We make robot accessories and sell them through dealers to builders of handling and welding cells.
Those builders want a collision and overload protector that sits between a robot's wrist and its tool, gives way in a crash and stops the cell.

1. Volume and cost: 400 a year, at a full cost of €750 or less, so that dealers can sell at about €2,400. We are a small turning and milling shop. Dedicated tooling may cost €2,000 in all, and one fitter assembles the unit at a bench.
2. Robot side: six M8 threads on a 146 mm circle and two opposed 8 mm dowel holes on the same circle, each 15° from a thread.
3. Tool side: ISO 9409-1-125-6-M10.
4. Size: body within 180 mm diameter and 90 mm face to face, connections within 115 mm of the axis, 5 kg at most.
5. At its highest setting it trips at 4,500 N of push, 80 N m of tilt in any direction and 160 N m of twist, each within 15 %. Users can lower this to a quarter from outside the unit.
6. Once tripped it yields 8 mm, 5° in any direction and a full turn either way, and goes slack.
7. At the highest setting it carries a 25 kg tool, centred 55 mm off the tool face, through moves that add 1 g. It survives a straight pull of 4,500 N. The tool must not fall if a supply fails.
8. An operator puts it back by hand, without tools. It latches one way round only and returns within ±0.05 mm on the axis.
9. A 24 V signal is high while latched. It drops within 0.5 mm of push or 2° of tilt or twist, and when a lead breaks.
10. The wrist has 24 V DC and filtered air at 1 to 5 bar; any air port is G1/8. Cells are dusty, at 5 to 60 °C.

The designer's answer:

## What the trip loads ask for

At 4,500 N of holding force, 80 N m of tilt is a lever of 18 mm and 160 N m of twist is one of 36 mm. The detent must be small across, yet stiff in twist.

The tool's worst moment about a pivot 47 mm behind the tool face is 25 kg × 2 × 9.81 × 0.102 m = 50 N m.

## Where the holding force comes from

| Option | At the brief's limits | Result |
|---|---|---|
| Preloaded spring | Compressed 16 mm for 4,500 N, it gives 6,750 N after 8 mm more | Never slack |
| Electromagnet | Steel poles at 1 T pull 0.4 N/mm², so they need 11,300 mm²; the joint lets go when power fails | Heavy, needs a second catch |
| Air piston, seal sliding in a bore | Pushes back with 4,500 N over the whole 8 mm | Not slack |
| Air piston, seal on a flat face | Air escapes once the seal lifts | Chosen |

At 5 bar, 4,500 N needs 9,000 mm². The piston's O-ring seals on a 109 mm circle: 9,331 mm² × 0.5 N/mm², plus 36 N of springs, is 4,700 N. The ring is squeezed 0.3 mm, so it leaves its face after 0.3 to 0.4 mm of lift. An outside regulator sets the trip load.

The air leaves round the piston by 358 mm² (113 mm in a 115 mm chamber). It then passes nine 4 mm holes and the neck gap in the seat ring, about 155 mm². The feed is a 2 mm hole of 3.1 mm², so the chamber can't refill while the joint is open.

## A detent with two levers

The piston presses balls on the moving stem into cones in a fixed seat ring.

- **Number of balls.** With three, the lever between two balls is half the lever over one. If the weak direction just reaches 68 N m, the strong one trips near 129 N m. Seven balls on a 33 mm circle give 14.9 to 16.5 mm. With about 1.4 mm for friction, tilt trips at 77 to 84 N m.
- **Cone angle.** A 90° cone gives 16.5 mm × tan(45° + 5.7°) = 20 mm, or 95 N m of twist. A 68° cone gives 16.5 × tan(56° + 5.7°) = 30.6 mm. With the thrust shoe's friction that is 146 N m at a friction of 0.1, and 175 N m at 0.17.

Price favours balls: they are bought hard and ground, so the stem needs no ground cams. When a tilt starts, all 4,700 N can stand on one ball. That is 403 N/mm round its contact circle, or about 1,900 MPa, and the ball slides over that flank. The seat ring is therefore case-hardened.

Seven even seats would latch in seven positions. Three flat-ended pins, the riders, reach 0.1 mm lower than the balls. Away from home they carry the stem on the track; only at home do all three sink into dimples.

## Keeping the crash out of the piston

A bronze shoe swivels in the stem, with its centre level with the balls, and slides under the piston's guide pin. At 7° the stem's centre moves only 16.5 × (1 − cos 7°) = 0.12 mm sideways. The piston runs on a 10 mm post by a 12 mm long bush, so nothing slides on the chamber wall.

The tool plate's 106 mm hub lands on the seat ring after 8 mm of push or about 6.9° of tilt. The blow goes through ring and cover to the robot. The stem's 80 mm disc can't pass the ring's 23.2 mm bore, so the tool stays on without air. The neck at its thinnest is a tube of 22 by 17 mm: 160 N m gives 119 MPa in shear.

Height is plate 15, gap 15, housing 27 and cover 22: 79 mm. An M8 head of 13 mm on the 146 mm circle reaches 159 mm, which sets the 160 mm body.

## One switch for every direction

Push, tilt and twist all lift the piston, so one stock inductive switch under its skirt serves. Its range on aluminium is 0.4 mm, and it is set 0.33 mm away. A shim, chosen per unit, takes up the scatter. Air pressure bends the skirt towards the switch; the estimated switch point is 0.08 mm of lift at 1 bar and 0.17 mm at 5 bar.

## Pieces and how they are made

At 400 a year and €2,000 of tooling, moulds and forging dies are out. The outer parts are aluminium: cover, housing and plate weigh about 2.1 kg, and in steel would weigh 5.9 kg.

| Piece | Material | Process and what it asks |
|---|---|---|
| Cover, housing, tool plate | 7075-T6 | Turned, milled, anodised; round outlines |
| Piston | 7075-T6 | Skirt, seal seat and pin seat turned in one chucking |
| Seat ring | 16MnCr5 | Turned, milled, case-hardened, ground; run-out under the flange |
| Stem, stem flange | 42CrMo4 | Turned, milled, blackened; split so that the stem passes the ring |
| Guide pin | 42CrMo4 | Turned and bored, blackened |
| Riders (3) | 42CrMo4 | Turned, tip induction-hardened, ground |
| Pivot shoe | Phosphor bronze | Turned; flat ground to suit |
| Reset springs (3) | Spring steel | Coiled |
| Switch shim; badge | Stainless 304; PET | Laser-cut |
| Dust collar, switch seal | Foam | Steel-rule die |

Balls, bush, O-rings, screws, dowels, switch, socket, air fitting and the supply's hand valve are bought.

## Hose, cable, assembly and service

Fitting and plug sit 45° apart on the rim. Hose and cable run back along the arm, and neither crosses the joint.

1. Press balls and riders into the stem. Pass it through the seat ring with its collar and switch seal, press on the flange and tighten the M10 screw.
2. Lower this into the housing. Add shoe, piston and springs.
3. Fit the cover. Its spigot meets the ring 0.04 mm before the seam shuts, so six M6 screws clamp the ring.
4. Add fitting, switch, shim, tool plate, badge and socket.

The mounting screws go up through one 16 mm notch in the plate, which is turned by hand, without air, to each of the six pockets. Four screws release the plate.

## Check against the brief

1. **Cost:** not costed. Bought balls, one stock switch, hardening only where parts slide or strike, and no moulds serve it. Piece prices, fitter's time and foam dies must be added up against €750 and €2,000 before release.
2. **Robot side:** met: six M8 clearance holes and two opposed 8 mm dowels on 146 mm, each dowel 15° from a hole.
3. **Tool side:** met: six M10 on 125 mm, 80 mm recess, 10 mm dowel holes.
4. **Size and mass:** body 160 by 79 mm (limit 180 by 90), 4.3 kg (5) and socket to 102.5 mm from the axis (115), met. Hose: met; from a straight fitting it would leave radially at 98 mm, and a 15 mm bend would take it to 116 mm. A swivel elbow turns it back along the arm instead; from its seat at 79 mm it reaches 79 + 21.9 = 101 mm.
5. **Trip loads:** push 4,700 N, met by calculation (3,825 to 5,175). Tilt, 77 to 84 N m but 89 at a friction of 0.17 (68 to 92), and twist, 146 to 175 N m (136 to 184), to be tested, as they depend on the grease. Lowest setting: met, 969 N at 1 bar (1,125).
6. **Travel:** met: 8 mm, about 6.9°, endless twist. Slackness: to be tested.
7. **Tool:** met at 5 bar: 50 N m against 70 N m even without friction. Below about 3.6 bar such moves could trip it. Pull: met by calculation, 9,200 N / 153 mm² = 60 MPa in the neck (yield 650), which carries the piston's thrust too, and 9.2 kN / 7 = 1.3 kN a ball, less than in a tilt. Tool retained: met.
8. **Reset:** one way round, met. By hand, met with the tool hanging down; in other poses the operator must also carry its weight, so the buyer must say whether hanging down will do. Return within ±0.05 mm: to be tested.
9. **Signal:** drop points to be tested; a broken lead reads as a trip, met.
10. **Supplies:** met: the switch takes 10 to 30 V, the fitting 10 bar, and the port is G1/8. Temperature and dust: to be tested. The switch's window in the seat ring leaves about 1 mm round it, where dust would enter. A foam frame, glued into the window and cut with a 7 mm hole for the 8 mm switch, fills this gap and is soft enough to leave the switch's height to the shim. Whether it stays put in the escaping air is part of the test.

Weak spots, still open:

- A straight pull is carried by the seats and trips nothing.
- Air blows off until the plate is back or the supply is shut.
- Twist has no stop, so tool hoses can wind up. Whether to add one beyond a full turn is a question for the buyer.
- The springs lift the joint's own 16 N, not a 25 kg tool. With the tool uppermost or sideways, the operator must hold it home until the air takes over. As the air can shut the tilted plate on fingers, a lockable 3/2 hand valve comes in the box. The instructions put it in the supply, out of reach of the joint, and have it shut before anyone touches the plate, which vents the unit. With the trip's stop overridden for slow manual moves only, the robot then turns the tool to hang down, and the operator seats it without air before opening the valve. A risk assessment has yet to show that this protects fingers enough.
- The balls will bed into their tempered pockets under the first full tilt: 4,700 N on one gives about 1,950 MPa, and yield starts near 1.8 × 650 = 1,170 MPa. The pockets must be hardened, or each ball bedded in at above that load during assembly, and the return then tested.

design.py (build123d, millimetres) builds the pieces and their assembly, and ends with product, the parts list, where each made piece names the folder of its shop programs. Its other words: bodies: what moves as one, the first standing still; joins: how the copies of a body hold; joints: a tree, each at 0 in the pose drawn; after: joints that move first; holds_by: the pair that keeps a setting, or hand, or load; stops: copies that meet at the end of a range; springs: their two ends; cables: drawn only; order: each copy with the way it comes from, and how far; show: about six seconds of the product at work; stands: false if it is held, hung or bolted down; mounted: what a wall, door or bench holds; bends: pressed aside as the other moves; part_of: the larger machine; yearly: how many are made in a year; spec: the ratings, loads, sizes and flows of such a product; turn: leaves its place by turning; drives: what moves each axis; tools: tool points with their payload; tolerances: datums, sizes and fits that matter, by piece. Part 1 of 2:

FILE: design.py
"""Pneumatic collision and overload protector, size 160, for a robot's wrist.

Air behind the piston presses the stem's balls into the cones of the seat ring, and the piston's O-ring onto the ring's
face. A push, a tilt or a twist of the tool plate lifts the piston: a proximity switch under its skirt drops its signal,
the O-ring leaves the face, the air escapes, and the joint stays slack until the plate is put back by hand.
"""

from math import cos, radians, sin, sqrt, tan

from build123d import *


# Outline and axes; heights that end in _Z count from the tool face
OUTER_D = 160
HEIGHT = 79
STROKE = 8
TILT = 5
TWIST = 360
STOP_TILT = 7  # the plate meets the seat ring just short of this angle, and all inside clears it
PIVOT_Z = 47.4  # centre of tilt, level with the balls, so that a tilt doesn't push the piston sideways
RELEASE_LIFT = 3.5  # the piston's rise that frees the balls for a full tilt or twist
EDGE = 0.3
CHAMFER = 0.5
LEAD_IN = 1

# Holes
PITCH = {3: 0.5, 6: 1, 8: 1.25, 10: 1.5}
TAP_DRILL = {3: 2.5, 6: 5, 8: 6.8, 10: 8.5}
CLEARANCE = {3: 3.4, 6: 6.6, 8: 9, 10: 11}
DRILL_POINT = 140
REAM_STOCK = 0.2
REAM_RUNOUT = 1
PRESS = 0.03  # interference of the larger dowels, balls, riders, bush, guide pin and tenon
SLOT_L, SLOT_PLAY = 1, 0.03  # a dowel that only clocks a piece enters a radial slot, this much longer than wide
SPOT_D, SPOT_DEPTH = 16, 1  # flat on the rim for the air fitting

# Tool plate: ISO 9409-1-125-6-M10
PLATE_T = 15
PLATE_BEVEL = 2
RECESS_D = 80  # H7
RECESS_DEPTH = 6
RECESS_BLEND = 0.8
TOOL_CIRCLE_D = 125
TOOL_THREAD = 10
TOOL_THREADS = 6
TOOL_THREAD_ANGLE = 15
THREAD_MOUTH = 0.7
TOOL_DOWEL_D = 10  # H7
DOWEL_ANGLE = 45
CENTRE_THREAD = 8
NOTCH_W = 16  # passes the key for the mounting screws
NOTCH_ANGLE = 105
HUB_D = 106  # lands on the seat ring at the end of a push or a tilt, so that no blow passes through the piston
HUB_Z = 18.5
HEAD_ROOM_D, HEAD_ROOM_DEPTH = 17, 7.8  # for the stem's screw
PLATE_SLOT_DEPTH = 8.3  # from the hub: one stem dowel locates the plate, and the other clocks it
STEM_CIRCLE_D = 36
PLATE_SCREW, PLATE_SCREW_L, PLATE_SCREWS = 8, 16, 4
PLATE_COUNTERBORE_D = 15
PLATE_SCREW_Z = RECESS_DEPTH + 8.2
TICK_R, TICK_L, TICK_W = 73, 8, 2  # meets the housing's reset mark when latched

# Robot side: six M8 screws and two 8 m6 dowels
MOUNT_CIRCLE_D = 146
MOUNT_SCREW, MOUNT_SCREWS = 8, 6
MOUNT_ANGLE = 45
ROBOT_DOWEL_D, ROBOT_DOWEL_L, ROBOT_DOWEL_PROUD = 8, 24, 10
ROBOT_DOWEL_ANGLE = MOUNT_ANGLE - 45  # 15 degrees from the nearest screw

# Housing, from its seam face downward
SEAM_Z = 57
HOUSING_H = 28.5
HOUSING_RIM_H = 27
OPENING_D = 110  # H7
POCKET_W = 15
POCKET_FLOOR = 14
SILL_ANGLE = 8  # the length of the chamfer where a pocket's floor meets the rim
MARK_ANGLE = 255
MARK_R, MARK_W, MARK_CORNER, MARK_DEPTH = 73, 9, 3, 0.3
CAVITY_D = 128  # H7
CAVITY_DEPTH = 9

# Cover, from its seam face upward
COVER_H = HEIGHT - SEAM_Z
BADGE_ANGLE = 270
BADGE_RECESS_L, BADGE_RECESS_W, BADGE_RECESS_DEPTH = 25, 10, 2
BADGE_H = 8.5
BADGE_T, BADGE_GAP = 0.5, 0.3
BORE_D, BORE_DEPTH = 115, 17.5  # the chamber; nothing slides on its wall
SPIGOT_D = CAVITY_D - 0.06
RING_CLAMP = 0.04  # the spigot's end meets the seat ring this much before the seam shuts, and so clamps it
SPIGOT_L = 4 + RING_CLAMP
COVER_O_RING_BORE, COVER_O_RING_CORD = 118, 2
COVER_GROOVE_D, COVER_GROOVE_W, COVER_GROOVE_DEPTH = COVER_O_RING_BORE + COVER_O_RING_CORD, 2.5, 1.6  # 20 % squeeze
BUSH_BORE, BUSH_D, BUSH_L, BUSH_CHAMFER = 10, 12, 12, 0.3  # ISO 3547, in an H7 seat
POST_D, POST_L = BUSH_BORE - 0.03, 20.5  # guides the piston over the whole length of its bush
POST_FLAT = 0.5  # lets air and grease out of the guide pin
COVER_CIRCLE_D = 142
COVER_SCREW, COVER_SCREW_L, COVER_SCREWS, COVER_SCREW_ANGLE = 6, 25, 6, 30
COVER_COUNTERBORE_D, COVER_COUNTERBORE_DEPTH = 11, 6.5
COVER_THREAD_DEPTH = 11.5
PIN_D, PIN_L, PIN_PROUD, PIN_PRESS = 4, 12, 4, 0.015  # clocking dowels of cover and seat ring
COVER_PIN_ANGLE, COVER_SLOT_DEPTH = 300, PIN_PROUD + LEAD_IN  # the spigot centres the cover, and this dowel clocks it
PORT_ANGLE, PORT_H = 120, 12.5
PORT_D, PORT_PITCH, PORT_DRILL = 9.73, 0.907, 8.8  # G1/8, which also takes an R1/8 fitting
PORT_THREAD_DEPTH, PORT_DEPTH = 8, 10
PASSAGE_D = 2  # throttles the supply, so that the chamber stays empty after a trip

# Detent, greased (friction 0.1), at 5 bar: 4,700 N in a push, 146 N m in twist, and 77 to 84 N m in tilt, whichever way.
# The small circle sets the tilt's lever, 14.9 to 16.5 mm; the steep cones set the twist's, 31 mm.
BALL_D, BALLS, BALL_CIRCLE_D = 8, 7, 33
BALL_RISE = 1.4  # of the centres over the track; a ball keeps to its cone's flank until the air is gone
SEAT_ANGLE, SEAT_BLEND = 68, 0.5
RELIEF_D = 4  # right through the web under each seat, as a way out for the air
SEAT_D = 2 * (BALL_D / 2 / sin(radians(SEAT_ANGLE / 2)) - BALL_RISE) * tan(radians(SEAT_ANGLE / 2))
TRACK_Z = PIVOT_Z - BALL_RISE

# Riders: three flat-ended pins carry the twisted stem, with its balls clear of the track. They sink into their dimples
# together only at home, so it latches once a turn; the inner two are 2.5 ball pitches apart. Their heads bear on spot
# faces of the disc, and take the blow when the twisted tool tilts onto its stop.
RIDER_D, RIDER_L = 5, 12
RIDER_HEAD_D, RIDER_HEAD_L, RIDER_TIP_D, RIDER_SPOT_D = 7, 6, 3.4, 8
RIDERS = [(28, 124, 13.4), (28, 356, 13.4), (35.5, 240, 15.2)]  # radius, angle, the dimple's mouth
RIDER_Z = PIVOT_Z - BALL_D / 2 - 0.1
DIMPLE_DEPTH = 8

# Seat ring, from the underside of its flange
RING_Z = SEAM_Z - CAVITY_DEPTH
RING_D = OPENING_D - 0.04
RING_PROUD = 2
RING_NOSE_D = 104
RING_DEPTH = HOUSING_H - CAVITY_DEPTH + RING_PROUD
FLANGE_D, FLANGE_T = 127, CAVITY_DEPTH - SPIGOT_L + RING_CLAMP  # its ground face takes both O-rings
RING_FILLET = 1  # also the radius of the run-out for the grinding wheel
CUP_D, WEB_T = 102, 7
TRACK_H = TRACK_Z - RING_Z
NECK_D, NECK_EDGE = 23.2, 0.2  # widens downward by the angle of tilt, and takes the stem's side blows
FOOT_ROOM_D = 62
COLLAR_ROOM_D, COLLAR_ROOM_DEPTH, COLLAR_ROOM_FILLET = 66, 6.2, 0.5
RING_PIN_R, RING_PIN_ANGLE, RING_PIN_PROUD = 59.5, 135, 2.5  # the spigot centres the ring, and this one dowel clocks it
RING_PIN_HOLE, RING_PIN_DEPTH = 4.1, 3  # with room for the ring's growth in the quench
COLLAR_D, COLLAR_BORE, COLLAR_T = 65, 47.6, 6  # the stem's flange squeezes it by 25 %, so that it stays shut in tilt
LAND_Z = RING_Z + FLANGE_T

# Stem flange, from the tool plate upward
FOOT_D, FOOT_T = 52, 12
BOSS_D, BOSS_H = HEAD_ROOM_D - 0.2, 1.5  # under the head of the stem's screw, and a pilot for the plate
MORTISE_L, MORTISE_W, MORTISE_CORNER, MORTISE_DEPTH = 17, 16, 2.5, 8
STEM_DOWEL_D = 10
STEM_DOWEL_L = 20
STEM_SCREW, STEM_SCREW_L, STEM_SCREW_HEAD_H, STEM_THREAD_DEPTH = 10, 16, 6, 12.6  # DIN 7984, at 50 N m

# Stem, from its shoulder upward
STEM_Z = HUB_Z + FOOT_T
STEM_D, STEM_ROOT = 22, 1
TENON_L = MORTISE_DEPTH - 0.3
DISC_D, DISC_FLAT_D, DISC_GAP, DISC_RISE = 80, 42, 0.85, 8  # the underside rises outward, and clears the track in any tilt
STEM_L = TRACK_Z + DISC_GAP - STEM_Z
STEM_H = RIDER_Z + RIDER_L - STEM_Z  # the riders' shanks end flush
RIDER_SPOT_H = RIDER_Z + RIDER_HEAD_L - STEM_Z
PIVOT_H = PIVOT_Z - STEM_Z
WELL_D, WELL_DROP = 17, 5.2  # room for the guide pin, down to this far under the pivot
BALL_POCKET_POINT, BALL_POCKET_EDGE, BALL_VENT_D = 118, 0.2, 3
BALL_POCKET_TIP = PIVOT_H - STEM_L + BALL_D / 2 / sin(radians(BALL_POCKET_POINT / 2))
BALL_POCKET_DEPTH = BALL_POCKET_TIP - (BALL_D - REAM_STOCK) / 2 / tan(radians(BALL_POCKET_POINT / 2)) - REAM_RUNOUT

# Pivot shoe, from its sphere's centre downward: it swivels in the stem and slides under the guide pin, so that the piston
# takes no side load but its friction. Its flat is ground to suit, which sets the squeeze of the piston's O-ring.
SOCKET_SPHERE_D, SHOE_PLAY = 16, 0.02
SHOE_D, SHOE_DROP = 13, 4

# Piston, from the end of its skirt upward; it seals on a circle of 109 mm, 933 N a bar
SKIRT_GAP = 0.45
PISTON_Z = TRACK_Z + SKIRT_GAP
PISTON_H = SEAM_Z + BORE_DEPTH - STROKE - 0.5 - PISTON_Z
PISTON_D, SKIRT_D = BORE_D - 2, CUP_D - 2  # the air leaves round both by gaps of over 300 mm2
SKIRT_BORE = 84
PISTON_HUB_D, PISTON_HUB_H = 44, 12
CROWN_H, CROWN_FILLET = 14, 2
O_RING_BORE, O_RING_CORD, O_RING_SQUEEZE = 106, 2.5, 0.3  # NBR, 60 Shore A; it opens the chamber at 0.3 to 0.4 mm of lift
SEAL_SEAT_D = O_RING_BORE + 0.5  # half-round, with a lip under the O-ring, which is bonded in
LIP_H = LAND_Z + O_RING_SQUEEZE - PISTON_Z
SEAL_H = LAND_Z + O_RING_CORD / 2 - O_RING_SQUEEZE - PISTON_Z

# Guide pin, from its thrust face upward: hollow, and shut at this end
THRUST_Z = PIVOT_Z - SHOE_DROP
GUIDE_PIN_D, GUIDE_PIN_BORE, GUIDE_PIN_FLOOR = 14, 10.5, 2.3
SHOULDER_D, SHOULDER_T, SHANK_D = 22, 1.5, 16
SHOULDER_H = PISTON_Z + PISTON_HUB_H - THRUST_Z
GUIDE_PIN_L = PISTON_Z + PISTON_H - THRUST_Z

# Reset springs: 36 N in all, twice the weight of piston, stem and plate, lay the piston's O-ring on its face again, and the
# air does the rest. The full stroke takes the wire to 35 % of its strength, and leaves the coils the room of EN 13906.
SPRING_D, SPRING_WIRE, SPRING_COILS, SPRING_FREE, SPRING_L = 12, 0.9, 6.5, 34.5, 18.5
SPRINGS, SPRING_POCKET_D = 3, SPRING_D + 0.5
SPRING_CIRCLE_D = (SKIRT_BORE + PISTON_D) / 2  # in the middle of the piston's solid rim
SPRING_Z = SEAM_Z + BORE_DEPTH - SPRING_L

# Proximity switch 8 x 8 with M8 plug (IEC 61076-2-104), and its socket. It lies sunk in the housing and looks up at the
# skirt's end, which draws straight away from it. Its range on aluminium is 0.4 mm. The shim is chosen once, at 1 bar, so
# that it drops at 0.08 mm of lift; 5 bar bend the skirt down, and it drops at 0.17. From 5 to 60 C it stays within 0.2 mm,
# and closes again inside the latched gap even with 10 % of hysteresis on top.
SENSOR_GAP = 0.33  # before the air bends the skirt; the piston's lip lands before the skirt can touch the switch
SENSOR_ANGLE, SENSOR_W, SENSOR_BODY_L, SENSOR_NECK_D, SENSOR_L = 75, 8, 36, 6.5, 45
SENSOR_HOLES = (25.5, 32.5)  # from its tip
SENSOR_SCREW, SENSOR_SCREW_L, SENSOR_THREAD_DEPTH = 3, 14, 6.5
SHIM_L, SHIM_T = 15, 0.38  # chosen from 0.1 to 0.7, to the hundredth, to set the switch point
SENSOR_SLOT_W = 10
WINDOW_W, WINDOW_H, WINDOW_CORNER, WINDOW_FILLET, WINDOW_RISE = 10, 10.5, 2.5, 0.5, 0.13  # in the seat ring
SWITCH_SEAL_L = 3  # foam that fills the window round the switch, outside the piston's skirt
PLUG_THREAD, PLUG_PITCH, PLUG_L, PLUG_BORE, PLUG_DEPTH = 8, 1, 8, 5.6, 6
CONTACT_D, CONTACT_CIRCLE_D, CONTACT_L = 1, 3.4, 5
NUT_D, NUT_L, NUT_GRIP, NUT_FLUTES = 10, 9, 6, 24
SOCKET_D, SOCKET_BEND, SOCKET_ARM, SOCKET_TAIL = 9, 10, 14, 8
CABLE_D, LEAD_END_Z = 4.5, 115
SENSOR_FACE_Z = PISTON_Z - SENSOR_GAP
SENSOR_R, SENSOR_Z = SKIRT_BORE / 2, SENSOR_FACE_Z - SENSOR_W / 2
SENSOR_SEAT_Z = SENSOR_FACE_Z + SHIM_T
WINDOW_R = SENSOR_R - 0.5

# Push-in elbow fitting G1/8, drawn in one with the thread on which it swivels; the seal that comes under its hexagon is
# left undrawn
TUBE_D, TUBE_DEPTH, FITTING_BORE = 6, 14.5, 4.5
FITTING_THREAD_L, FITTING_HEX, FITTING_HEX_H = 6, 13, 5
FITTING_D, FITTING_BEND, FITTING_ARM = 11.8, 15, 20
FITTING_TURN = Location((0, 0, FITTING_BEND), (-90, 0, 0))  # sends the hose back along the robot's arm
FITTING_COLLAR_H, FITTING_SLEEVE_L, FITTING_BARB_H = 2.5, 4.5, 1

# ISO 4762 heads, and DIN 7984 for M10: diameter, key, socket depth
HEAD = {3: (5.5, 2.5, 1.65), 6: (10, 5, 3.3), 8: (13, 6, 4.4), 10: (16, 7, 4.5)}

UP = (Align.CENTER, Align.CENTER, Align.MIN)
DOWN = (Align.CENTER, Align.CENTER, Align.MAX)


def polar(radius, angle, z=0):
    return radius * cos(radians(angle)), radius * sin(radians(angle)), z


def spaced(count, first=0):
    return [first + k * 360 / count for k in range(count)]


def circle_of(diameter, angles, z=0, below=False):
    """Places on a circle about the axis; for features that enter from below, turned over."""
    return [Location(polar(diameter / 2, angle, z), (180 * below, 0, 0)) for angle in angles]


def radial(radius, angle, z):
    """A plane that faces outward, with its y upward."""
    return Plane(polar(radius, angle, z), x_dir=polar(1, angle + 90), z_dir=polar(1, angle))


def chamfered(corners):
    """The points of an outline whose corners are (r, z) or (r, z, chamfer)."""
    points = []
    for k, (r, z, *size) in enumerate(corners):
        if not size:
            points.append((r, z))
            continue
        for other in (corners[k - 1], corners[(k + 1) % len(corners)]):
            step = (Vector(*other[:2]) - Vector(r, z)).normalized() * size[0]
            points.append((r + step.X, z + step.Y))
    return points


def half_section(corners):
    with BuildSketch(Plane.XZ) as section:
        Polygon(*chamfered(corners), align=None)
    return section.sketch


def hole_cutter(steps, mouth=EDGE, point=DRILL_POINT):
    """A hole down from z = 0 in steps of (diameter, depth), with a chamfered mouth and the drill's point."""
    first, (last, bottom) = steps[0][0] / 2, steps[-1]
    corners, top = [(0, 0), (first + mouth, 0)], mouth
    for diameter, depth in steps:
        corners += [(diameter / 2, -top), (diameter / 2, -depth)]
        top = depth
    corners.append((0, -bottom - last / 2 * tan(radians(90 - point / 2))))
    with BuildPart() as cutter:
        revolve(half_section(list(dict.fromkeys(corners))), Axis.Z)
    return cutter.part


def drill_depth(thread, depth):
    return depth + 1.6 * PITCH[thread]


def tapped_hole(thread, depth, point=DRILL_POINT):
    return hole_cutter([(thread, depth), (TAP_DRILL[thread], drill_depth(thread, depth))], point=point)


def reamed_hole(diameter, depth, under=0, point=DRILL_POINT):
    return hole_cutter([(diameter - under, depth), (diameter - REAM_STOCK, depth + REAM_RUNOUT)], point=point)


def dowel_slot(diameter, depth):
    """A slot along X, up from its chamfered mouth at z = 0: its flanks guide the dowel, and its ends leave it free."""
    with BuildPart() as cutter:
        with BuildSketch():
            SlotCenterToCenter(SLOT_L, diameter + SLOT_PLAY)
        extrude(amount=depth)
        with BuildSketch():
            SlotCenterToCenter(SLOT_L, diameter + SLOT_PLAY + 2 * EDGE)
        extrude(amount=EDGE, taper=45)
    return cutter.part


def rim_slot(width, angle):
    """A round-ended slot from the mounting circle out through the rim, with chamfered corners there."""
    centre, side = MOUNT_CIRCLE_D / 2, width / 2
    corner, out = sqrt((OUTER_D / 2) ** 2 - side**2) - CHAMFER, 2 * LEAD_IN
    with BuildSketch() as slot:
        with BuildLine():
            ends = [(centre, side), (corner, side), (corner + out, side + out)]
            Polyline(*ends, *[(x, -y) for x, y in reversed(ends)])
            ThreePointArc((centre, -side), (centre - side, 0), (centre, side))
        make_face()
    return slot.sketch.rotate(Axis.Z, angle)


def slot_mouth(width):
    """What chamfers the mouth of a rim slot: it stands on z = 0, with the slot's centre at the origin."""
    with BuildPart() as cutter:
        with BuildSketch(Plane.XY.offset(-CHAMFER)):
            with Locations((width, 0)):
                SlotCenterToCenter(2 * width, width + 4 * CHAMFER)
        extrude(amount=3 * CHAMFER, taper=45)
    return cutter.part


def pocket_sill():
    """What chamfers the edge between the rim and the floor of a pocket on +X, at z = 0."""
    radius, size = OUTER_D / 2 + CHAMFER, 2 * CHAMFER
    with BuildPart() as cutter:
        revolve(half_section([(radius - size, 0), (radius + size, 0), (radius, size)]), Axis.Z, SILL_ANGLE)
        with PolarLocations(radius, 2, 0, 2 * SILL_ANGLE):
            Cone(size, 0, size, align=UP)
    return cutter.part.rotate(Axis.Z, -SILL_ANGLE / 2)


def underside(radius):
    """The height of the housing's sloping underside."""
    return (radius - OPENING_D / 2) * UNDERSIDE_SLOPE - HOUSING_H


def underside_plane(radius, angle):
    """A plane on that underside, facing into the housing, with its x outward."""
    return Plane(polar(radius, angle, underside(radius)), x_dir=polar(1, angle, UNDERSIDE_SLOPE), z_dir=polar(-UNDERSIDE_SLOPE, angle, 1))


def seat_cutter():
    """A cone down from z = 0 with a blended mouth, and its relief."""
    mouth, relief = SEAT_D / 2, RELIEF_D / 2
    depth = (mouth - relief) / tan(radians(SEAT_ANGLE / 2))
    with BuildPart() as cutter:
        with BuildSketch(Plane.XZ) as section:
            Polygon((0, 1), (mouth + 1, 1), (mouth + 1, 0), (mouth, 0), (relief, -depth), (relief, -WEB_T), (0, -WEB_T), align=None)
            fillet(section.vertices().sort_by_distance((mouth, 0))[0], SEAT_BLEND)
        revolve(axis=Axis.Z)
    return cutter.part


def window_cutter():
    """The switch's window, up from its rounded floor at z = 0."""
    with BuildPart() as cutter:
        with BuildSketch():
            RectangleRounded(WINDOW_W, WINDOW_H, WINDOW_CORNER)
        extrude(amount=RING_D / 2 - WINDOW_R)
        fillet(cutter.edges().group_by(Axis.Z)[0], WINDOW_FILLET)
    return cutter.part


def rider_places(z, below=False):
    return [Location(polar(radius, angle, z), (180 * below, 0, 0)) for radius, angle, _ in RIDERS]


def sensor_screw_places(z):
    return [Location(polar(SENSOR_R + hole, SENSOR_ANGLE, z), (180, 0, 0)) for hole in SENSOR_HOLES]


MOUNT_ANGLES = spaced(MOUNT_SCREWS, MOUNT_ANGLE)
COVER_SCREW_ANGLES = spaced(COVER_SCREWS, COVER_SCREW_ANGLE)
BALL_ANGLES = spaced(BALLS)
SPRING_ANGLES = spaced(SPRINGS)
PLATE_SCREW_ANGLES = spaced(PLATE_SCREWS)
TOOL_THREAD_ANGLES = spaced(TOOL_THREADS, TOOL_THREAD_ANGLE)
DOWEL_ANGLES = spaced(2, DOWEL_ANGLE)
PLATE_SLOT_ANGLE = DOWEL_ANGLES[1]
ROBOT_DOWEL_ANGLES = spaced(2, ROBOT_DOWEL_ANGLE)
UNDERSIDE_SLOPE = (HOUSING_H - HOUSING_RIM_H) / ((OUTER_D - OPENING_D) / 2)
MARK_PLANE = underside_plane(OPENING_D / 2, MARK_ANGLE)
MARK_L = MARK_R - OPENING_D / 2
PORT_PLANE = radial(OUTER_D / 2 - SPOT_DEPTH, PORT_ANGLE, PORT_H)
WINDOW_PLANE = radial(WINDOW_R, SENSOR_ANGLE, SENSOR_Z + WINDOW_RISE - RING_Z)
BADGE_PLANE = radial(OUTER_D / 2 - BADGE_RECESS_DEPTH, BADGE_ANGLE, BADGE_H)
STOP_SLOPE = tan(radians(STOP_TILT))

# Turned sections: (radius, height) or (radius, height, chamfer)
PLATE_SECTION = [
    (0, RECESS_DEPTH),
    (RECESS_D / 2, RECESS_DEPTH),
    (RECESS_D / 2, 0, CHAMFER),
    (OUTER_D / 2, 0, EDGE),
    (OUTER_D / 2, PLATE_T, PLATE_BEVEL),
    (HUB_D / 2, PLATE_T),
    (HUB_D / 2, HUB_Z, CHAMFER),
    (HEAD_ROOM_D / 2, HUB_Z),
    (HEAD_ROOM_D / 2, HUB_Z - HEAD_ROOM_DEPTH),
    (0, HUB_Z - HEAD_ROOM_DEPTH),
]
HOUSING_SECTION = [
    (OPENING_D / 2, -HOUSING_H, EDGE),
    (OUTER_D / 2, -HOUSING_RIM_H, EDGE),
    (OUTER_D / 2, 0, EDGE),
    (CAVITY_D / 2, 0, CHAMFER),
    (CAVITY_D / 2, -CAVITY_DEPTH),
    (OPENING_D / 2, -CAVITY_DEPTH, CHAMFER),
]
COVER_SECTION = [
    (0, BORE_DEPTH - POST_L),
    (POST_D / 2, BORE_DEPTH - POST_L, CHAMFER),
    (POST_D / 2, BORE_DEPTH),
    (BORE_D / 2, BORE_DEPTH),
    (BORE_D / 2, -SPIGOT_L),
    (SPIGOT_D / 2, -SPIGOT_L, CHAMFER),
    (SPIGOT_D / 2, 0),
    (OUTER_D / 2, 0, EDGE),
    (OUTER_D / 2, COVER_H, EDGE),
    (0, COVER_H),
]
RING_SECTION = [
    (NECK_D / 2 + WEB_T * STOP_SLOPE, TRACK_H - WEB_T, CHAMFER),
    (FOOT_ROOM_D / 2, TRACK_H - WEB_T),
    (FOOT_ROOM_D / 2, COLLAR_ROOM_DEPTH - RING_DEPTH),
    (COLLAR_ROOM_D / 2, COLLAR_ROOM_DEPTH - RING_DEPTH),
    (COLLAR_ROOM_D / 2, -RING_DEPTH, CHAMFER),
    (RING_NOSE_D / 2, -RING_DEPTH),
    (RING_D / 2, (RING_D - RING_NOSE_D) / 2 * STOP_SLOPE - RING_DEPTH, CHAMFER),
    (RING_D / 2, 0),
    (FLANGE_D / 2, 0, CHAMFER),
    (FLANGE_D / 2, FLANGE_T, EDGE),
    (CUP_D / 2, FLANGE_T, CHAMFER),
    (CUP_D / 2, TRACK_H),
    (NECK_D / 2, TRACK_H, NECK_EDGE),
]
FOOT_SECTION = [
    (CLEARANCE[STEM_SCREW] / 2, -BOSS_H),
    (BOSS_D / 2, -BOSS_H, EDGE),
    (BOSS_D / 2, 0),
    (FOOT_D / 2, 0, CHAMFER),
    (FOOT_D / 2, FOOT_T, LEAD_IN),
    (CLEARANCE[STEM_SCREW] / 2, FOOT_T),
]
STEM_SECTION = [
    (0, 0),
    (STEM_D / 2, 0),
    (STEM_D / 2, STEM_L),
    (DISC_FLAT_D / 2, STEM_L),
    (DISC_D / 2, STEM_L + (DISC_D - DISC_FLAT_D) / 2 * tan(radians(DISC_RISE)), CHAMFER),
    (DISC_D / 2, STEM_H, LEAD_IN),
    (WELL_D / 2 + (STEM_H - PIVOT_H) * STOP_SLOPE, STEM_H, CHAMFER),
    (WELL_D / 2, PIVOT_H),
    (WELL_D / 2, PIVOT_H - WELL_DROP),
    (0, PIVOT_H - WELL_DROP),
]
RIDER_SECTION = [
    (0, 0),
    (RIDER_HEAD_D / 2, 0, (RIDER_HEAD_D - RIDER_TIP_D) / 2),
    (RIDER_HEAD_D / 2, RIDER_HEAD_L),
    ((RIDER_D + PRESS) / 2, RIDER_HEAD_L),
    ((RIDER_D + PRESS) / 2, RIDER_L, CHAMFER),
    (0, RIDER_L),
]
GUIDE_PIN_SECTION = [
    (0, 0),
    (GUIDE_PIN_D / 2, 0, EDGE),
    (GUIDE_PIN_D / 2, SHOULDER_H - SHOULDER_T),
    (SHOULDER_D / 2, SHOULDER_H - SHOULDER_T, EDGE),
    (SHOULDER_D / 2, SHOULDER_H, EDGE),
    ((SHANK_D + PRESS) / 2, SHOULDER_H),
    ((SHANK_D + PRESS) / 2, GUIDE_PIN_L, CHAMFER),
    (BUSH_D / 2, GUIDE_PIN_L, CHAMFER),
    (BUSH_D / 2, GUIDE_PIN_L - BUSH_L),
    (GUIDE_PIN_BORE / 2, GUIDE_PIN_L - BUSH_L),
    (GUIDE_PIN_BORE / 2, GUIDE_PIN_FLOOR),
    (0, GUIDE_PIN_FLOOR),
]
PISTON_SECTION = [
    (SHANK_D / 2, PISTON_HUB_H, CHAMFER),
    (SKIRT_BORE / 2, PISTON_HUB_H),
    (SKIRT_BORE / 2, 0),
    (SKIRT_D / 2, 0, EDGE),
    (SKIRT_D / 2, LIP_H),
    ((SEAL_SEAT_D + O_RING_CORD) / 2, LIP_H),
    ((SEAL_SEAT_D + O_RING_CORD) / 2, SEAL_H + O_RING_CORD / 2),
    (PISTON_D / 2, SEAL_H + O_RING_CORD / 2),
    (PISTON_D / 2, PISTON_H, EDGE),
    (SHANK_D / 2, PISTON_H),
]


def make_tool_plate():
    with BuildPart() as plate:
        with BuildSketch(Plane.XZ) as section:
            Polygon(*chamfered(PLATE_SECTION), align=None)
            fillet(section.vertices().sort_by_distance((RECESS_D / 2, RECESS_DEPTH))[0], RECESS_BLEND)
        revolve(axis=Axis.Z)
        # threads and dowel holes for the tool, the stem's dowel holes, and the central thread
        for diameter, mouth, circle, angles, low, high in (
            (TOOL_THREAD, THREAD_MOUTH, TOOL_CIRCLE_D, TOOL_THREAD_ANGLES, 0, PLATE_T),
            (TOOL_DOWEL_D, EDGE, TOOL_CIRCLE_D, DOWEL_ANGLES, 0, PLATE_T),
            (STEM_DOWEL_D, EDGE, STEM_CIRCLE_D, DOWEL_ANGLES, RECESS_DEPTH, HUB_Z),
            (CENTRE_THREAD, EDGE, 0, [0], RECESS_DEPTH, HUB_Z - HEAD_ROOM_DEPTH),
        ):
            with Locations(circle_of(circle, angles, low, below=True), circle_of(circle, angles, high)):
                CounterSinkHole(diameter / 2, diameter / 2 + mouth, high - low, 90)
        # slot for the stem's second dowel
        with Locations(Plane(polar(STEM_CIRCLE_D / 2, PLATE_SLOT_ANGLE, HUB_Z), x_dir=polar(1, PLATE_SLOT_ANGLE), z_dir=(0, 0, -1))):
            add(dowel_slot(STEM_DOWEL_D, PLATE_SLOT_DEPTH), mode=Mode.SUBTRACT)
        # screws of the stem's flange
        with Locations(circle_of(STEM_CIRCLE_D, PLATE_SCREW_ANGLES, RECESS_DEPTH, below=True)):
            add(hole_cutter([(PLATE_COUNTERBORE_D, PLATE_SCREW_Z - RECESS_DEPTH), (CLEARANCE[PLATE_SCREW], HUB_Z)]), mode=Mode.SUBTRACT)
        extrude(rim_slot(NOTCH_W, NOTCH_ANGLE), PLATE_T, dir=(0, 0, 1), mode=Mode.SUBTRACT)
        with PolarLocations(MOUNT_CIRCLE_D / 2, 1, NOTCH_ANGLE):
            add(slot_mouth(NOTCH_W), mode=Mode.SUBTRACT)
        with BuildSketch(Plane.XY.offset(PLATE_T)):
            with PolarLocations(TICK_R, 1, MARK_ANGLE):
                SlotOverall(TICK_L, TICK_W)
        extrude(amount=-MARK_DEPTH, mode=Mode.SUBTRACT)
    return plate.part


def make_housing():
    with BuildPart() as housing:
        revolve(half_section(HOUSING_SECTION), Axis.Z)
        # pockets and holes for the mounting screws
        for angle in MOUNT_ANGLES:
            extrude(Plane.XY.offset(-POCKET_FLOOR) * rim_slot(POCKET_W, angle), HOUSING_H, dir=(0, 0, -1), mode=Mode.SUBTRACT)
        with Locations([underside_plane(MOUNT_CIRCLE_D / 2, angle) for angle in MOUNT_ANGLES]):
            add(slot_mouth(POCKET_W), mode=Mode.SUBTRACT)
        with Locations([Location((0, 0, -POCKET_FLOOR), angle) for angle in MOUNT_ANGLES]):
            add(pocket_sill(), mode=Mode.SUBTRACT)
        with Locations(circle_of(MOUNT_CIRCLE_D, MOUNT_ANGLES, -POCKET_FLOOR, below=True)):
            CounterSinkHole(CLEARANCE[MOUNT_SCREW] / 2, CLEARANCE[MOUNT_SCREW] / 2 + EDGE, POCKET_FLOOR, 90)
        # reset mark
        with BuildSketch(MARK_PLANE):
            RectangleRounded(2 * MARK_L, MARK_W, MARK_CORNER)
        extrude(amount=MARK_DEPTH, both=True, mode=Mode.SUBTRACT)
        # threads for the cover, and dowel holes for cover and seat ring
        with Locations(circle_of(COVER_CIRCLE_D, COVER_SCREW_ANGLES)):
            add(tapped_hole(COVER_SCREW, COVER_THREAD_DEPTH), mode=Mode.SUBTRACT)
        with Locations(circle_of(COVER_CIRCLE_D, [COVER_PIN_ANGLE])):
            add(reamed_hole(PIN_D, PIN_L - PIN_PROUD, PIN_PRESS), mode=Mode.SUBTRACT)
        with Locations(polar(RING_PIN_R, RING_PIN_ANGLE, -CAVITY_DEPTH)):
            add(reamed_hole(PIN_D, PIN_L - RING_PIN_PROUD, PIN_PRESS), mode=Mode.SUBTRACT)
        # slot and threads for the switch
        with Locations(Location((0, 0, SENSOR_SEAT_Z - SEAM_Z), SENSOR_ANGLE)):
            Box(OUTER_D, SENSOR_SLOT_W, HOUSING_H, align=(Align.MIN, Align.CENTER, Align.MAX), mode=Mode.SUBTRACT)
        with Locations(sensor_screw_places(SENSOR_SEAT_Z - SEAM_Z)):
            add(tapped_hole(SENSOR_SCREW, SENSOR_THREAD_DEPTH), mode=Mode.SUBTRACT)
    return housing.part


def make_cover():
    with BuildPart() as cover:
        revolve(half_section(COVER_SECTION), Axis.Z)
        with Locations(circle_of(MOUNT_CIRCLE_D, MOUNT_ANGLES, COVER_H)):
            CounterSinkHole(CLEARANCE[MOUNT_SCREW] / 2, CLEARANCE[MOUNT_SCREW] / 2 + EDGE, COVER_H, 90)
        with BuildSketch(BADGE_PLANE):
            SlotOverall(BADGE_RECESS_L, BADGE_RECESS_W)
        extrude(amount=BADGE_RECESS_DEPTH + LEAD_IN, mode=Mode.SUBTRACT)
        # holes for its own screws and the robot's dowels, and the slot for the housing's dowel
        with Locations(circle_of(COVER_CIRCLE_D, COVER_SCREW_ANGLES, COVER_H)):
            add(hole_cutter([(COVER_COUNTERBORE_D, COVER_COUNTERBORE_DEPTH), (CLEARANCE[COVER_SCREW], COVER_H)]), mode=Mode.SUBTRACT)
        with Locations(circle_of(MOUNT_CIRCLE_D, ROBOT_DOWEL_ANGLES, COVER_H)):
            add(reamed_hole(ROBOT_DOWEL_D, ROBOT_DOWEL_L - ROBOT_DOWEL_PROUD, PRESS), mode=Mode.SUBTRACT)
        with PolarLocations(COVER_CIRCLE_D / 2, 1, COVER_PIN_ANGLE):
            add(dowel_slot(PIN_D, COVER_SLOT_DEPTH), mode=Mode.SUBTRACT)
        # groove for its O-ring, and the post's flat
        with BuildSketch(Plane.XY.offset(-SPIGOT_L)):
            Circle((COVER_GROOVE_D + COVER_GROOVE_W) / 2)
            Circle((COVER_GROOVE_D - COVER_GROOVE_W) / 2, mode=Mode.SUBTRACT)
        extrude(amount=COVER_GROOVE_DEPTH, mode=Mode.SUBTRACT)
        with Locations((POST_D / 2 - POST_FLAT, 0, BORE_DEPTH)):
            Box(POST_D, POST_D, POST_L, align=(Align.MIN, Align.CENTER, Align.MAX), mode=Mode.SUBTRACT)
        # air port
        with Locations(PORT_PLANE):
            Cylinder(SPOT_D / 2, 2 * SPOT_DEPTH, align=UP, mode=Mode.SUBTRACT)
            add(hole_cutter([(PORT_D, PORT_THREAD_DEPTH), (PORT_DRILL, PORT_DEPTH)], point=180), mode=Mode.SUBTRACT)
            Hole(PASSAGE_D / 2, (OUTER_D - BORE_D) / 2)
    return cover.part


def make_seat_ring():
    with BuildPart() as ring:
        with BuildSketch(Plane.XZ) as section:
            Polygon(*chamfered(RING_SECTION), align=None)
            for corner in ((FOOT_ROOM_D / 2, TRACK_H - WEB_T), (CUP_D / 2, TRACK_H)):
                fillet(section.vertices().sort_by_distance(corner)[0], RING_FILLET)
            fillet(section.vertices().sort_by_distance((COLLAR_ROOM_D / 2, COLLAR_ROOM_DEPTH - RING_DEPTH))[0], COLLAR_ROOM_FILLET)
            with Locations((RING_D / 2, -RING_FILLET)):
                Circle(RING_FILLET, mode=Mode.SUBTRACT)
        revolve(axis=Axis.Z)
        # conical seats, and the riders' dimples
        with Locations(circle_of(BALL_CIRCLE_D, BALL_ANGLES, TRACK_H)):
            add(seat_cutter(), mode=Mode.SUBTRACT)
        for radius, angle, mouth in RIDERS:
            with Locations(polar(radius, angle, TRACK_H)):
                add(hole_cutter([(RELIEF_D, DIMPLE_DEPTH)], (mouth - RELIEF_D) / 2), mode=Mode.SUBTRACT)
        # hole for the dowel, and window for the switch
        with Locations(circle_of(2 * RING_PIN_R, [RING_PIN_ANGLE], below=True)):
            add(hole_cutter([(RING_PIN_HOLE, RING_PIN_DEPTH)], point=180), mode=Mode.SUBTRACT)
        with Locations(WINDOW_PLANE):
            add(window_cutter(), mode=Mode.SUBTRACT)
    return ring.part


def make_stem():
    with BuildPart() as stem:
        with BuildSketch(Plane.XZ) as section:
            Polygon(*chamfered(STEM_SECTION), align=None)
            fillet(section.vertices().sort_by_distance((STEM_D / 2, STEM_L))[0], STEM_ROOT)
        revolve(axis=Axis.Z)
        with Locations((0, 0, PIVOT_H)):
            Sphere(SOCKET_SPHERE_D / 2, mode=Mode.SUBTRACT)
        # tenon that carries the twist, and its thread
        with BuildSketch():
            RectangleRounded(MORTISE_L + PRESS, MORTISE_W + PRESS, MORTISE_CORNER + PRESS / 2, rotation=DOWEL_ANGLE)
        extrude(amount=-TENON_L)
        with Locations(Location((0, 0, -TENON_L), (180, 0, 0))):
            add(tapped_hole(STEM_SCREW, STEM_THREAD_DEPTH, point=180), mode=Mode.SUBTRACT)
        # ball pockets, open at the back so that a worn ball can be driven out
        with Locations(circle_of(BALL_CIRCLE_D, BALL_ANGLES, STEM_L, below=True)):
            steps = [(BALL_D - PRESS, BALL_POCKET_DEPTH), (BALL_D - REAM_STOCK, BALL_POCKET_DEPTH + REAM_RUNOUT)]
            add(hole_cutter(steps, BALL_POCKET_EDGE, BALL_POCKET_POINT), mode=Mode.SUBTRACT)
            Hole(BALL_VENT_D / 2, STEM_H - STEM_L)
        # holes for the riders, and spot faces for their heads
        with Locations(rider_places(RIDER_SPOT_H)):
            Cylinder(RIDER_SPOT_D / 2, RIDER_HEAD_L, align=DOWN, mode=Mode.SUBTRACT)
        with Locations(rider_places(RIDER_SPOT_H, below=True), rider_places(STEM_H)):
            CounterSinkHole(RIDER_D / 2, RIDER_D / 2 + EDGE, STEM_H - RIDER_SPOT_H, 90)
    return stem.part


def make_rider():
    with BuildPart() as rider:
        revolve(half_section(RIDER_SECTION), Axis.Z)
    return rider.part


def make_stem_flange():
    with BuildPart() as flange:
        revolve(half_section(FOOT_SECTION), Axis.Z)
        with BuildSketch(Plane.XY.offset(FOOT_T)):
            RectangleRounded(MORTISE_L, MORTISE_W, MORTISE_CORNER, rotation=DOWEL_ANGLE)
        extrude(amount=-MORTISE_DEPTH, mode=Mode.SUBTRACT)
        chamfer(flange.faces().sort_by(Axis.Z)[-1].inner_wires()[0].edges(), EDGE)
        for diameter, angles in ((PLATE_SCREW, PLATE_SCREW_ANGLES), (STEM_DOWEL_D - PRESS, DOWEL_ANGLES)):
            with Locations(circle_of(STEM_CIRCLE_D, angles, below=True), circle_of(STEM_CIRCLE_D, angles, FOOT_T)):
                CounterSinkHole(diameter / 2, diameter / 2 + EDGE, FOOT_T, 90)
    return flange.part


def make_pivot_shoe():
    with BuildPart() as shoe:
        with Locations((0, 0, -SHOE_DROP)):
            Cylinder(SHOE_D / 2, SOCKET_SPHERE_D / 2, align=DOWN)
        Sphere(SOCKET_SPHERE_D / 2 - SHOE_PLAY, mode=Mode.INTERSECT)
    return shoe.part


def make_piston():
    with BuildPart() as piston:
        revolve(half_section(PISTON_SECTION), Axis.Z)
        with BuildSketch(Plane.XZ):
            with Locations(((SEAL_SEAT_D + O_RING_CORD) / 2, SEAL_H)):
                Circle(O_RING_CORD / 2)
            # room for the stem's disc as it tilts
            with Locations((PISTON_HUB_D / 2, CROWN_H)):
                RectangleRounded((SKIRT_BORE - PISTON_HUB_D) / 2, CROWN_H, CROWN_FILLET, align=(Align.MIN, Align.MAX))
        revolve(axis=Axis.Z, mode=Mode.SUBTRACT)
        with Locations(circle_of(SPRING_CIRCLE_D, SPRING_ANGLES, PISTON_H)):
            add(hole_cutter([(SPRING_POCKET_D, PISTON_Z + PISTON_H - SPRING_Z)], point=180), mode=Mode.SUBTRACT)
    return piston.part


def make_guide_pin():
    with BuildPart() as pin:
        revolve(half_section(GUIDE_PIN_SECTION), Axis.Z)
    return pin.part


def make_switch_shim():
    with BuildPart() as shim:
        with BuildSketch():
            RectangleRounded(SHIM_L, SENSOR_W, LEAD_IN)
            with GridLocations(SENSOR_HOLES[1] - SENSOR_HOLES[0], 0, 2, 1):
                Circle(CLEARANCE[SENSOR_SCREW] / 2, mode=Mode.SUBTRACT)
        extrude(amount=SHIM_T)
    return shim.part


def make_reset_spring():
    with BuildPart() as spring:
        Cylinder(SPRING_D / 2, SPRING_L, align=UP)
        Hole(SPRING_D / 2 - SPRING_WIRE)
    return spring.part


def make_dust_collar():
    with BuildPart() as collar:
        Cylinder(COLLAR_D / 2, COLLAR_T, align=UP)
        Hole(COLLAR_BORE / 2)
    return collar.part


def make_switch_seal():  # drawn as the switch squeezes it; its hole is cut 7 mm wide
    with BuildPart() as seal:
        with BuildSketch():
            RectangleRounded(WINDOW_W, WINDOW_H, WINDOW_CORNER)
            with Locations((0, -WINDOW_RISE)):
                RectangleRounded(SENSOR_W, SENSOR_W, CHAMFER, mode=Mode.SUBTRACT)
        extrude(amount=SWITCH_SEAL_L)
    return seal.part


def make_badge():
    with BuildPart() as badge:
        with BuildSketch():
            SlotOverall(BADGE_RECESS_L - 2 * BADGE_GAP, BADGE_RECESS_W - 2 * BADGE_GAP)
        extrude(amount=BADGE_T)
    return badge.part


def make_guide_bush():  # oversize as sold
    with BuildPart() as bush:
        Cylinder((BUSH_D + PRESS) / 2, BUSH_L, align=UP)
        Hole(BUSH_BORE / 2)
        chamfer(bush.edges().filter_by(GeomType.CIRCLE), BUSH_CHAMFER)
    return bush.part


def make_ball():
    with BuildPart() as ball:
        Sphere(BALL_D / 2)
    return ball.part


def make_o_ring(bore, cord):
    with BuildPart() as ring:
        Torus((bore + cord) / 2, cord / 2)
    return ring.part


def make_cap_screw(thread, length, height=None):
    head, key, socket = HEAD[thread]
    height = height or thread
    with BuildPart() as screw:
        Cylinder(head / 2, height, align=UP)
        Cylinder(thread / 2, length, align=DOWN)
        rims = screw.edges().filter_by(GeomType.CIRCLE).sort_by(Axis.Z)
        chamfer([rims[0], rims[-1]], thread / 15)
        with BuildSketch(Plane.XY.offset(height)):
            RegularPolygon(key / 2, 6, major_radius=False, rotation=30)
        extrude(amount=-socket, mode=Mode.SUBTRACT)
        with Locations((0, 0, height)):
            CounterSinkHole(0.4 * key, 0.6 * key, socket, 120)
    return screw.part


def make_dowel(diameter, length):  # ISO 8734
    with BuildPart() as dowel:
        Cylinder(diameter / 2, length, align=UP)
        chamfer(dowel.edges().filter_by(GeomType.CIRCLE), diameter / 12)
    return dowel.part


def make_proximity_switch():  # it senses toward +Y, at its tip
    with BuildPart() as switch:
        Box(SENSOR_W, SENSOR_W, SENSOR_BODY_L, align=UP)
        chamfer(switch.edges().filter_by(Axis.Z), CHAMFER)
        with Locations([Location((0, 0, hole), (90, 0, 0)) for hole in SENSOR_HOLES]):
            Hole(CLEARANCE[SENSOR_SCREW] / 2)
        with Locations((0, 0, SENSOR_L)):
            Cylinder(SENSOR_NECK_D / 2, SENSOR_L - SENSOR_BODY_L, align=DOWN)
            Cylinder(PLUG_THREAD / 2, PLUG_L, align=DOWN)
            Hole(PLUG_BORE / 2, PLUG_DEPTH)
        with Locations((0, 0, SENSOR_L - PLUG_DEPTH)), PolarLocations(CONTACT_CIRCLE_D / 2, 3, -90):
            Cylinder(CONTACT_D / 2, CONTACT_L, align=UP)
    return switch.part


def make_socket_body():
    shoulder = NUT_L - NUT_GRIP
    with BuildPart() as body:
        with Locations((0, 0, -PLUG_DEPTH)):
            Cylinder(PLUG_BORE / 2 - 0.05, PLUG_DEPTH + shoulder, align=UP)
            with PolarLocations(CONTACT_CIRCLE_D / 2, 3, -90):
                Hole(CONTACT_D / 2, PLUG_DEPTH)
        with Locations((0, 0, shoulder)):
            Cylinder(SOCKET_D / 2, SOCKET_BEND - shoulder + SOCKET_D / 2 + LEAD_IN, align=UP)
        fillet(body.edges().sort_by(Axis.Z)[-1], 2 * LEAD_IN)
        with Locations(Location((0, 0, SOCKET_BEND), (-90, 0, 0))):
            Cylinder(SOCKET_D / 2 - CHAMFER, SOCKET_ARM, align=UP)
            with Locations((0, 0, SOCKET_ARM)):
                Cone(SOCKET_D / 2 - LEAD_IN, CABLE_D / 2 + CHAMFER, SOCKET_TAIL, align=UP)
                Cylinder(CABLE_D / 2, SOCKET_TAIL, align=UP, mode=Mode.SUBTRACT)
    return body.part


def make_socket_nut():
    with BuildPart() as nut:
        with BuildSketch(Plane.XY.offset(-NUT_GRIP)):
            Circle(NUT_D / 2)
            with PolarLocations(NUT_D / 2, NUT_FLUTES):
                Circle(EDGE, mode=Mode.SUBTRACT)
            Circle(PLUG_BORE / 2, mode=Mode.SUBTRACT)
        extrude(amount=NUT_L)
        Cylinder(PLUG_THREAD / 2, NUT_GRIP, align=DOWN, mode=Mode.SUBTRACT)
    return nut.part

def make_air_fitting():
    with BuildPart() as body:
        Cylinder(FITTING_D / 2, FITTING_BEND + FITTING_D / 2 + LEAD_IN, align=UP)
        Cylinder(PORT_D / 2, FITTING_THREAD_L, align=DOWN)
        with Locations(FITTING_TURN):
            Cylinder(FITTING_D / 2 - CHAMFER, FITTING_ARM, align=UP)
        rims = body.edges().filter_by(GeomType.CIRCLE)
        chamfer([rims.sort_by(Axis.Z)[0], rims.sort_by(Axis.Z)[-1], rims.sort_by(Axis.Y)[-1]], CHAMFER)
        with BuildSketch():
            RegularPolygon(FITTING_HEX / 2, 6, major_radius=False)
        extrude(amount=FITTING_HEX_H)
        Hole(FITTING_BORE / 2, FITTING_BEND + TUBE_D / 2)
        with Locations(FITTING_TURN):
            Cylinder(FITTING_BORE / 2 - EDGE, FITTING_ARM, align=UP, mode=Mode.SUBTRACT)
            with Locations((0, 0, FITTING_ARM)):
                Hole(TUBE_D / 2 + 0.1, TUBE_DEPTH)
                Hole(TUBE_D / 2 + 1, FITTING_SLEEVE_L)
            with Locations((0, 0, FITTING_ARM - FITTING_SLEEVE_L + FITTING_BARB_H)):
                Cylinder(TUBE_D / 2 + 1.5, 2 * FITTING_BARB_H, align=DOWN, mode=Mode.SUBTRACT)
    return body.part


def make_air_fitting_collar():
    with BuildPart() as collar:
        with Locations((0, 0, FITTING_ARM + FITTING_COLLAR_H)):
            Cylinder(TUBE_D / 2 + 0.95, FITTING_SLEEVE_L + FITTING_COLLAR_H, align=DOWN)
            Cylinder(TUBE_D / 2 + 2, FITTING_COLLAR_H - LEAD_IN, align=DOWN)
        with Locations((0, 0, FITTING_ARM - FITTING_SLEEVE_L)):
            Cylinder(TUBE_D / 2 + 1.4, FITTING_BARB_H, align=UP)
        chamfer(collar.faces().sort_by(Axis.Z)[-1].edges(), EDGE)
        Hole(TUBE_D / 2 + 0.1, FITTING_ARM + FITTING_COLLAR_H)
    return collar.part


AT_SEAM = Location((0, 0, SEAM_Z))
AT_PORT = AT_SEAM * Location(PORT_PLANE)
AT_SWITCH = Location(radial(SENSOR_R, SENSOR_ANGLE, SENSOR_Z))
AT_SOCKET = AT_SWITCH * Location((0, 0, SENSOR_L))

if __name__ == "__main__":
    ball = make_ball()
    plate_screw = make_cap_screw(PLATE_SCREW, PLATE_SCREW_L)
    cover_screw = make_cap_screw(COVER_SCREW, COVER_SCREW_L)
    switch_screw = make_cap_screw(SENSOR_SCREW, SENSOR_SCREW_L)
    robot_dowel = make_dowel(ROBOT_DOWEL_D, ROBOT_DOWEL_L)
    stem_dowel = make_dowel(STEM_DOWEL_D, STEM_DOWEL_L)
    pin = make_dowel(PIN_D, PIN_L)
    rider = make_rider()
    spring = make_reset_spring()
    assembly = Compound(children=[
        AT_SEAM * make_housing(),  # Housing-1
        AT_SEAM * make_cover(),  # Cover-1
        Location((0, 0, LAND_Z + COVER_GROOVE_DEPTH / 2)) * make_o_ring(COVER_O_RING_BORE, COVER_O_RING_CORD),  # Cover O-ring-1
        AT_SEAM * Location(BADGE_PLANE) * make_badge(),  # Badge-1
        Location((0, 0, RING_Z)) * make_seat_ring(),  # Seat ring-1
        Location((0, 0, RING_Z - RING_DEPTH + COLLAR_ROOM_DEPTH - COLLAR_T)) * make_dust_collar(),  # Dust collar-1
        Location(radial(CUP_D / 2, SENSOR_ANGLE, SENSOR_Z + WINDOW_RISE)) * make_switch_seal(),  # Switch seal-1
        *[place * cover_screw for place in circle_of(COVER_CIRCLE_D, COVER_SCREW_ANGLES, HEIGHT - COVER_COUNTERBORE_DEPTH)],  # Cover screw
        Location(polar(RING_PIN_R, RING_PIN_ANGLE, RING_Z + RING_PIN_PROUD - PIN_L)) * pin,  # Clocking dowel-1
        Location(polar(COVER_CIRCLE_D / 2, COVER_PIN_ANGLE, SEAM_Z + PIN_PROUD - PIN_L)) * pin,  # Clocking dowel-2
        *[place * robot_dowel for place in circle_of(MOUNT_CIRCLE_D, ROBOT_DOWEL_ANGLES, HEIGHT + ROBOT_DOWEL_PROUD - ROBOT_DOWEL_L)],  # Robot dowel
        AT_PORT * make_air_fitting(),  # Air fitting-1
        AT_PORT * FITTING_TURN * make_air_fitting_collar(),  # Air fitting collar-1
        AT_SWITCH * make_proximity_switch(),  # Proximity switch-1
        Location(polar(SENSOR_R + sum(SENSOR_HOLES) / 2, SENSOR_ANGLE, SENSOR_FACE_Z), SENSOR_ANGLE) * make_switch_shim(),  # Switch shim-1
        *[place * switch_screw for place in sensor_screw_places(SENSOR_FACE_Z - SENSOR_W)],  # Switch screw
        AT_SOCKET * make_socket_body(),  # Socket body-1
        AT_SOCKET * make_socket_nut(),  # Socket nut-1
        *[place * spring for place in circle_of(SPRING_CIRCLE_D, SPRING_ANGLES, SPRING_Z)],  # Reset spring
        Location((0, 0, PISTON_Z)) * make_piston(),  # Piston-1
        Location((0, 0, THRUST_Z)) * make_guide_pin(),  # Guide pin-1
        Location((0, 0, THRUST_Z + GUIDE_PIN_L - BUSH_L)) * make_guide_bush(),  # Guide bush-1
        Location((0, 0, PISTON_Z + SEAL_H)) * make_o_ring(O_RING_BORE, O_RING_CORD),  # Piston O-ring-1
        Location((0, 0, PIVOT_Z)) * make_pivot_shoe(),  # Pivot shoe-1
        Location((0, 0, STEM_Z)) * make_stem(),  # Stem-1
        *[place * ball for place in circle_of(BALL_CIRCLE_D, BALL_ANGLES, PIVOT_Z)],  # Ball
        *[place * rider for place in rider_places(RIDER_Z)],  # Rider
        Location((0, 0, HUB_Z)) * make_stem_flange(),  # Stem flange-1
        Location((0, 0, HUB_Z - BOSS_H), (180, 0, 0)) * make_cap_screw(STEM_SCREW, STEM_SCREW_L, STEM_SCREW_HEAD_H),  # Stem screw-1
        *[place * stem_dowel for place in circle_of(STEM_CIRCLE_D, DOWEL_ANGLES, STEM_Z, below=True)],  # Stem dowel
        Location((0, 0, 0)) * make_tool_plate(),  # Tool plate-1
        *[place * plate_screw for place in circle_of(STEM_CIRCLE_D, PLATE_SCREW_ANGLES, PLATE_SCREW_Z, below=True)],  # Plate screw
    ])


def copies(name, count):
    return [f"{name}-{k + 1}" for k in range(count)]


def thread(male, diameter, pitch, start, end):
    return [{"male": male, "d": diameter, "pitch": pitch, "from": [0, 0, start], "to": [0, 0, end]}]


ALUMINIUM = "aluminium 7075-T6"
CHAMPAGNE = "#cbbba9 anodised aluminium"
FITTING = "push-in pneumatic fitting G1/8, 6 mm tube, swivel elbow, 10 bar"
SOCKET = "angled cable socket M8 A, 3 pins, 60 V, 3 A, IP67, with 5 m of cable"
SWITCH = "inductive proximity sensor 8 x 8 x 45, side sensing, flush, range 1 mm on steel, PNP normally open, 10 to 30 V DC, 180 mA, M8 plug"
DOWEL = {"material": "hardened steel, 60 HRC", "finish": "ground steel"}
ROBOT_SIDE, TOOL_SIDE = [0, 0, 1], [0, 0, -1]
SOCKET_R = SENSOR_R + SENSOR_L + SOCKET_BEND
SEAM_POINT = [COVER_CIRCLE_D / 2, 0, 0]

product = {
    "name": "Collision and overload protector 160",
    "yearly": 400,
    "part_of": "industrial robot",
    "stands": False,
    "mounted": ["Cover-1"],
    "pieces": {
        "Housing": {"folder": "housing", "material": ALUMINIUM, "finish": CHAMPAGNE},
        "Cover": {"folder": "cover", "material": ALUMINIUM, "finish": CHAMPAGNE},
        "Tool plate": {"folder": "tool_plate", "material": ALUMINIUM, "finish": CHAMPAGNE},
        "Piston": {"folder": "piston", "material": ALUMINIUM, "finish": "grey anodised aluminium"},
        "Seat ring": {"folder": "seat_ring", "material": "case-hardening steel 16MnCr5", "finish": "blackened steel"},
        "Stem": {"folder": "stem", "material": "alloy steel 42CrMo4", "finish": "blackened steel"},
        "Stem flange": {"folder": "stem_flange", "material": "alloy steel 42CrMo4", "finish": "blackened steel"},
        "Rider": {"folder": "rider", "material": "alloy steel 42CrMo4", "finish": "blackened steel"},
        "Guide pin": {"folder": "guide_pin", "material": "alloy steel 42CrMo4", "finish": "blackened steel"},
        "Pivot shoe": {"folder": "pivot_shoe", "material": "phosphor bronze", "finish": "bronze, brass-coloured"},
        "Switch shim": {"folder": "switch_shim", "material": "stainless steel 304", "finish": "stainless steel"},
        "Reset spring": {"folder": "reset_spring", "material": "spring steel", "finish": "steel"},
        "Dust collar": {"folder": "dust_collar", "material": "foam", "finish": "black foam"},
        "Switch seal": {"folder": "switch_seal", "material": "foam", "finish": "black foam"},
        "Badge": {"folder": "badge", "material": "PET", "finish": "#123f66 plastic"},
        "Ball": {"bought": f"BALL {BALL_D}"},
        "Piston O-ring": {"bought": f"ORING {O_RING_BORE}x{O_RING_CORD}", "material": "rubber NBR"},
        "Cover O-ring": {"bought": f"ORING {COVER_O_RING_BORE}x{COVER_O_RING_CORD}", "material": "rubber NBR"},
        "Guide bush": {"bought": "wrapped composite bush 10 x 12 x 12", "material": "steel, lined with bronze and PTFE", "finish": "steel", "grams": 3},
        "Plate screw": {"bought": f"ISO4762 M{PLATE_SCREW}x{PLATE_SCREW_L}", "finish": "zinc steel"},
        "Cover screw": {"bought": f"ISO4762 M{COVER_SCREW}x{COVER_SCREW_L}", "finish": "zinc steel"},
        "Switch screw": {"bought": f"ISO4762 M{SENSOR_SCREW}x{SENSOR_SCREW_L}", "finish": "zinc steel"},
        "Stem screw": {"bought": "low-head socket cap screw DIN 7984 M10 x 16, 10.9", "material": "steel", "finish": "zinc steel", "grams": 17, "threads": thread(True, STEM_SCREW, PITCH[STEM_SCREW], 0, -STEM_SCREW_L)},
        "Robot dowel": {"bought": "hardened dowel pin 8 m6 x 24, steel, ISO 8734", **DOWEL, "grams": 9.5},
        "Stem dowel": {"bought": "hardened dowel pin 10 m6 x 20, steel, ISO 8734", **DOWEL, "grams": 12.3},
        "Clocking dowel": {"bought": "hardened dowel pin 4 m6 x 12, steel, ISO 8734", **DOWEL, "grams": 1.2},
        "Air fitting": {"bought": FITTING, "material": "brass", "finish": "nickel", "grams": 28, "threads": thread(True, PORT_D, PORT_PITCH, 0, -FITTING_THREAD_L)},
        "Air fitting collar": {"bought": FITTING, "material": "pom", "finish": "blue plastic", "grams": 0.3},
        "Proximity switch": {"bought": SWITCH, "material": "stainless steel 303", "finish": "stainless steel", "grams": 12, "threads": thread(True, PLUG_THREAD, PLUG_PITCH, SENSOR_L - PLUG_L, SENSOR_L)},
        "Socket body": {"bought": SOCKET, "material": "pa66", "finish": "black plastic", "grams": 3},
        "Socket nut": {"bought": SOCKET, "material": "brass, nickel plated", "finish": "nickel", "grams": 2.5, "threads": thread(False, PLUG_THREAD, PLUG_PITCH, -NUT_GRIP, 0)},
    },
    # The three faces that set the clamp on the seat ring, each from the face on which its piece seats
    "tolerances": {
        "Cover": {"datums": [SEAM_POINT], "features": [{"at": [(COVER_GROOVE_D + SPIGOT_D) / 4, 0, -SPIGOT_L], "place": 0.02}]},
        "Housing": {"datums": [SEAM_POINT], "features": [{"at": [RING_PIN_R, 0, -CAVITY_DEPTH], "place": 0.02}]},
        "Seat ring": {"datums": [[RING_PIN_R, 0, 0]], "features": [{"at": [RING_PIN_R, 0, FLANGE_T], "place": 0.01}]},
    },
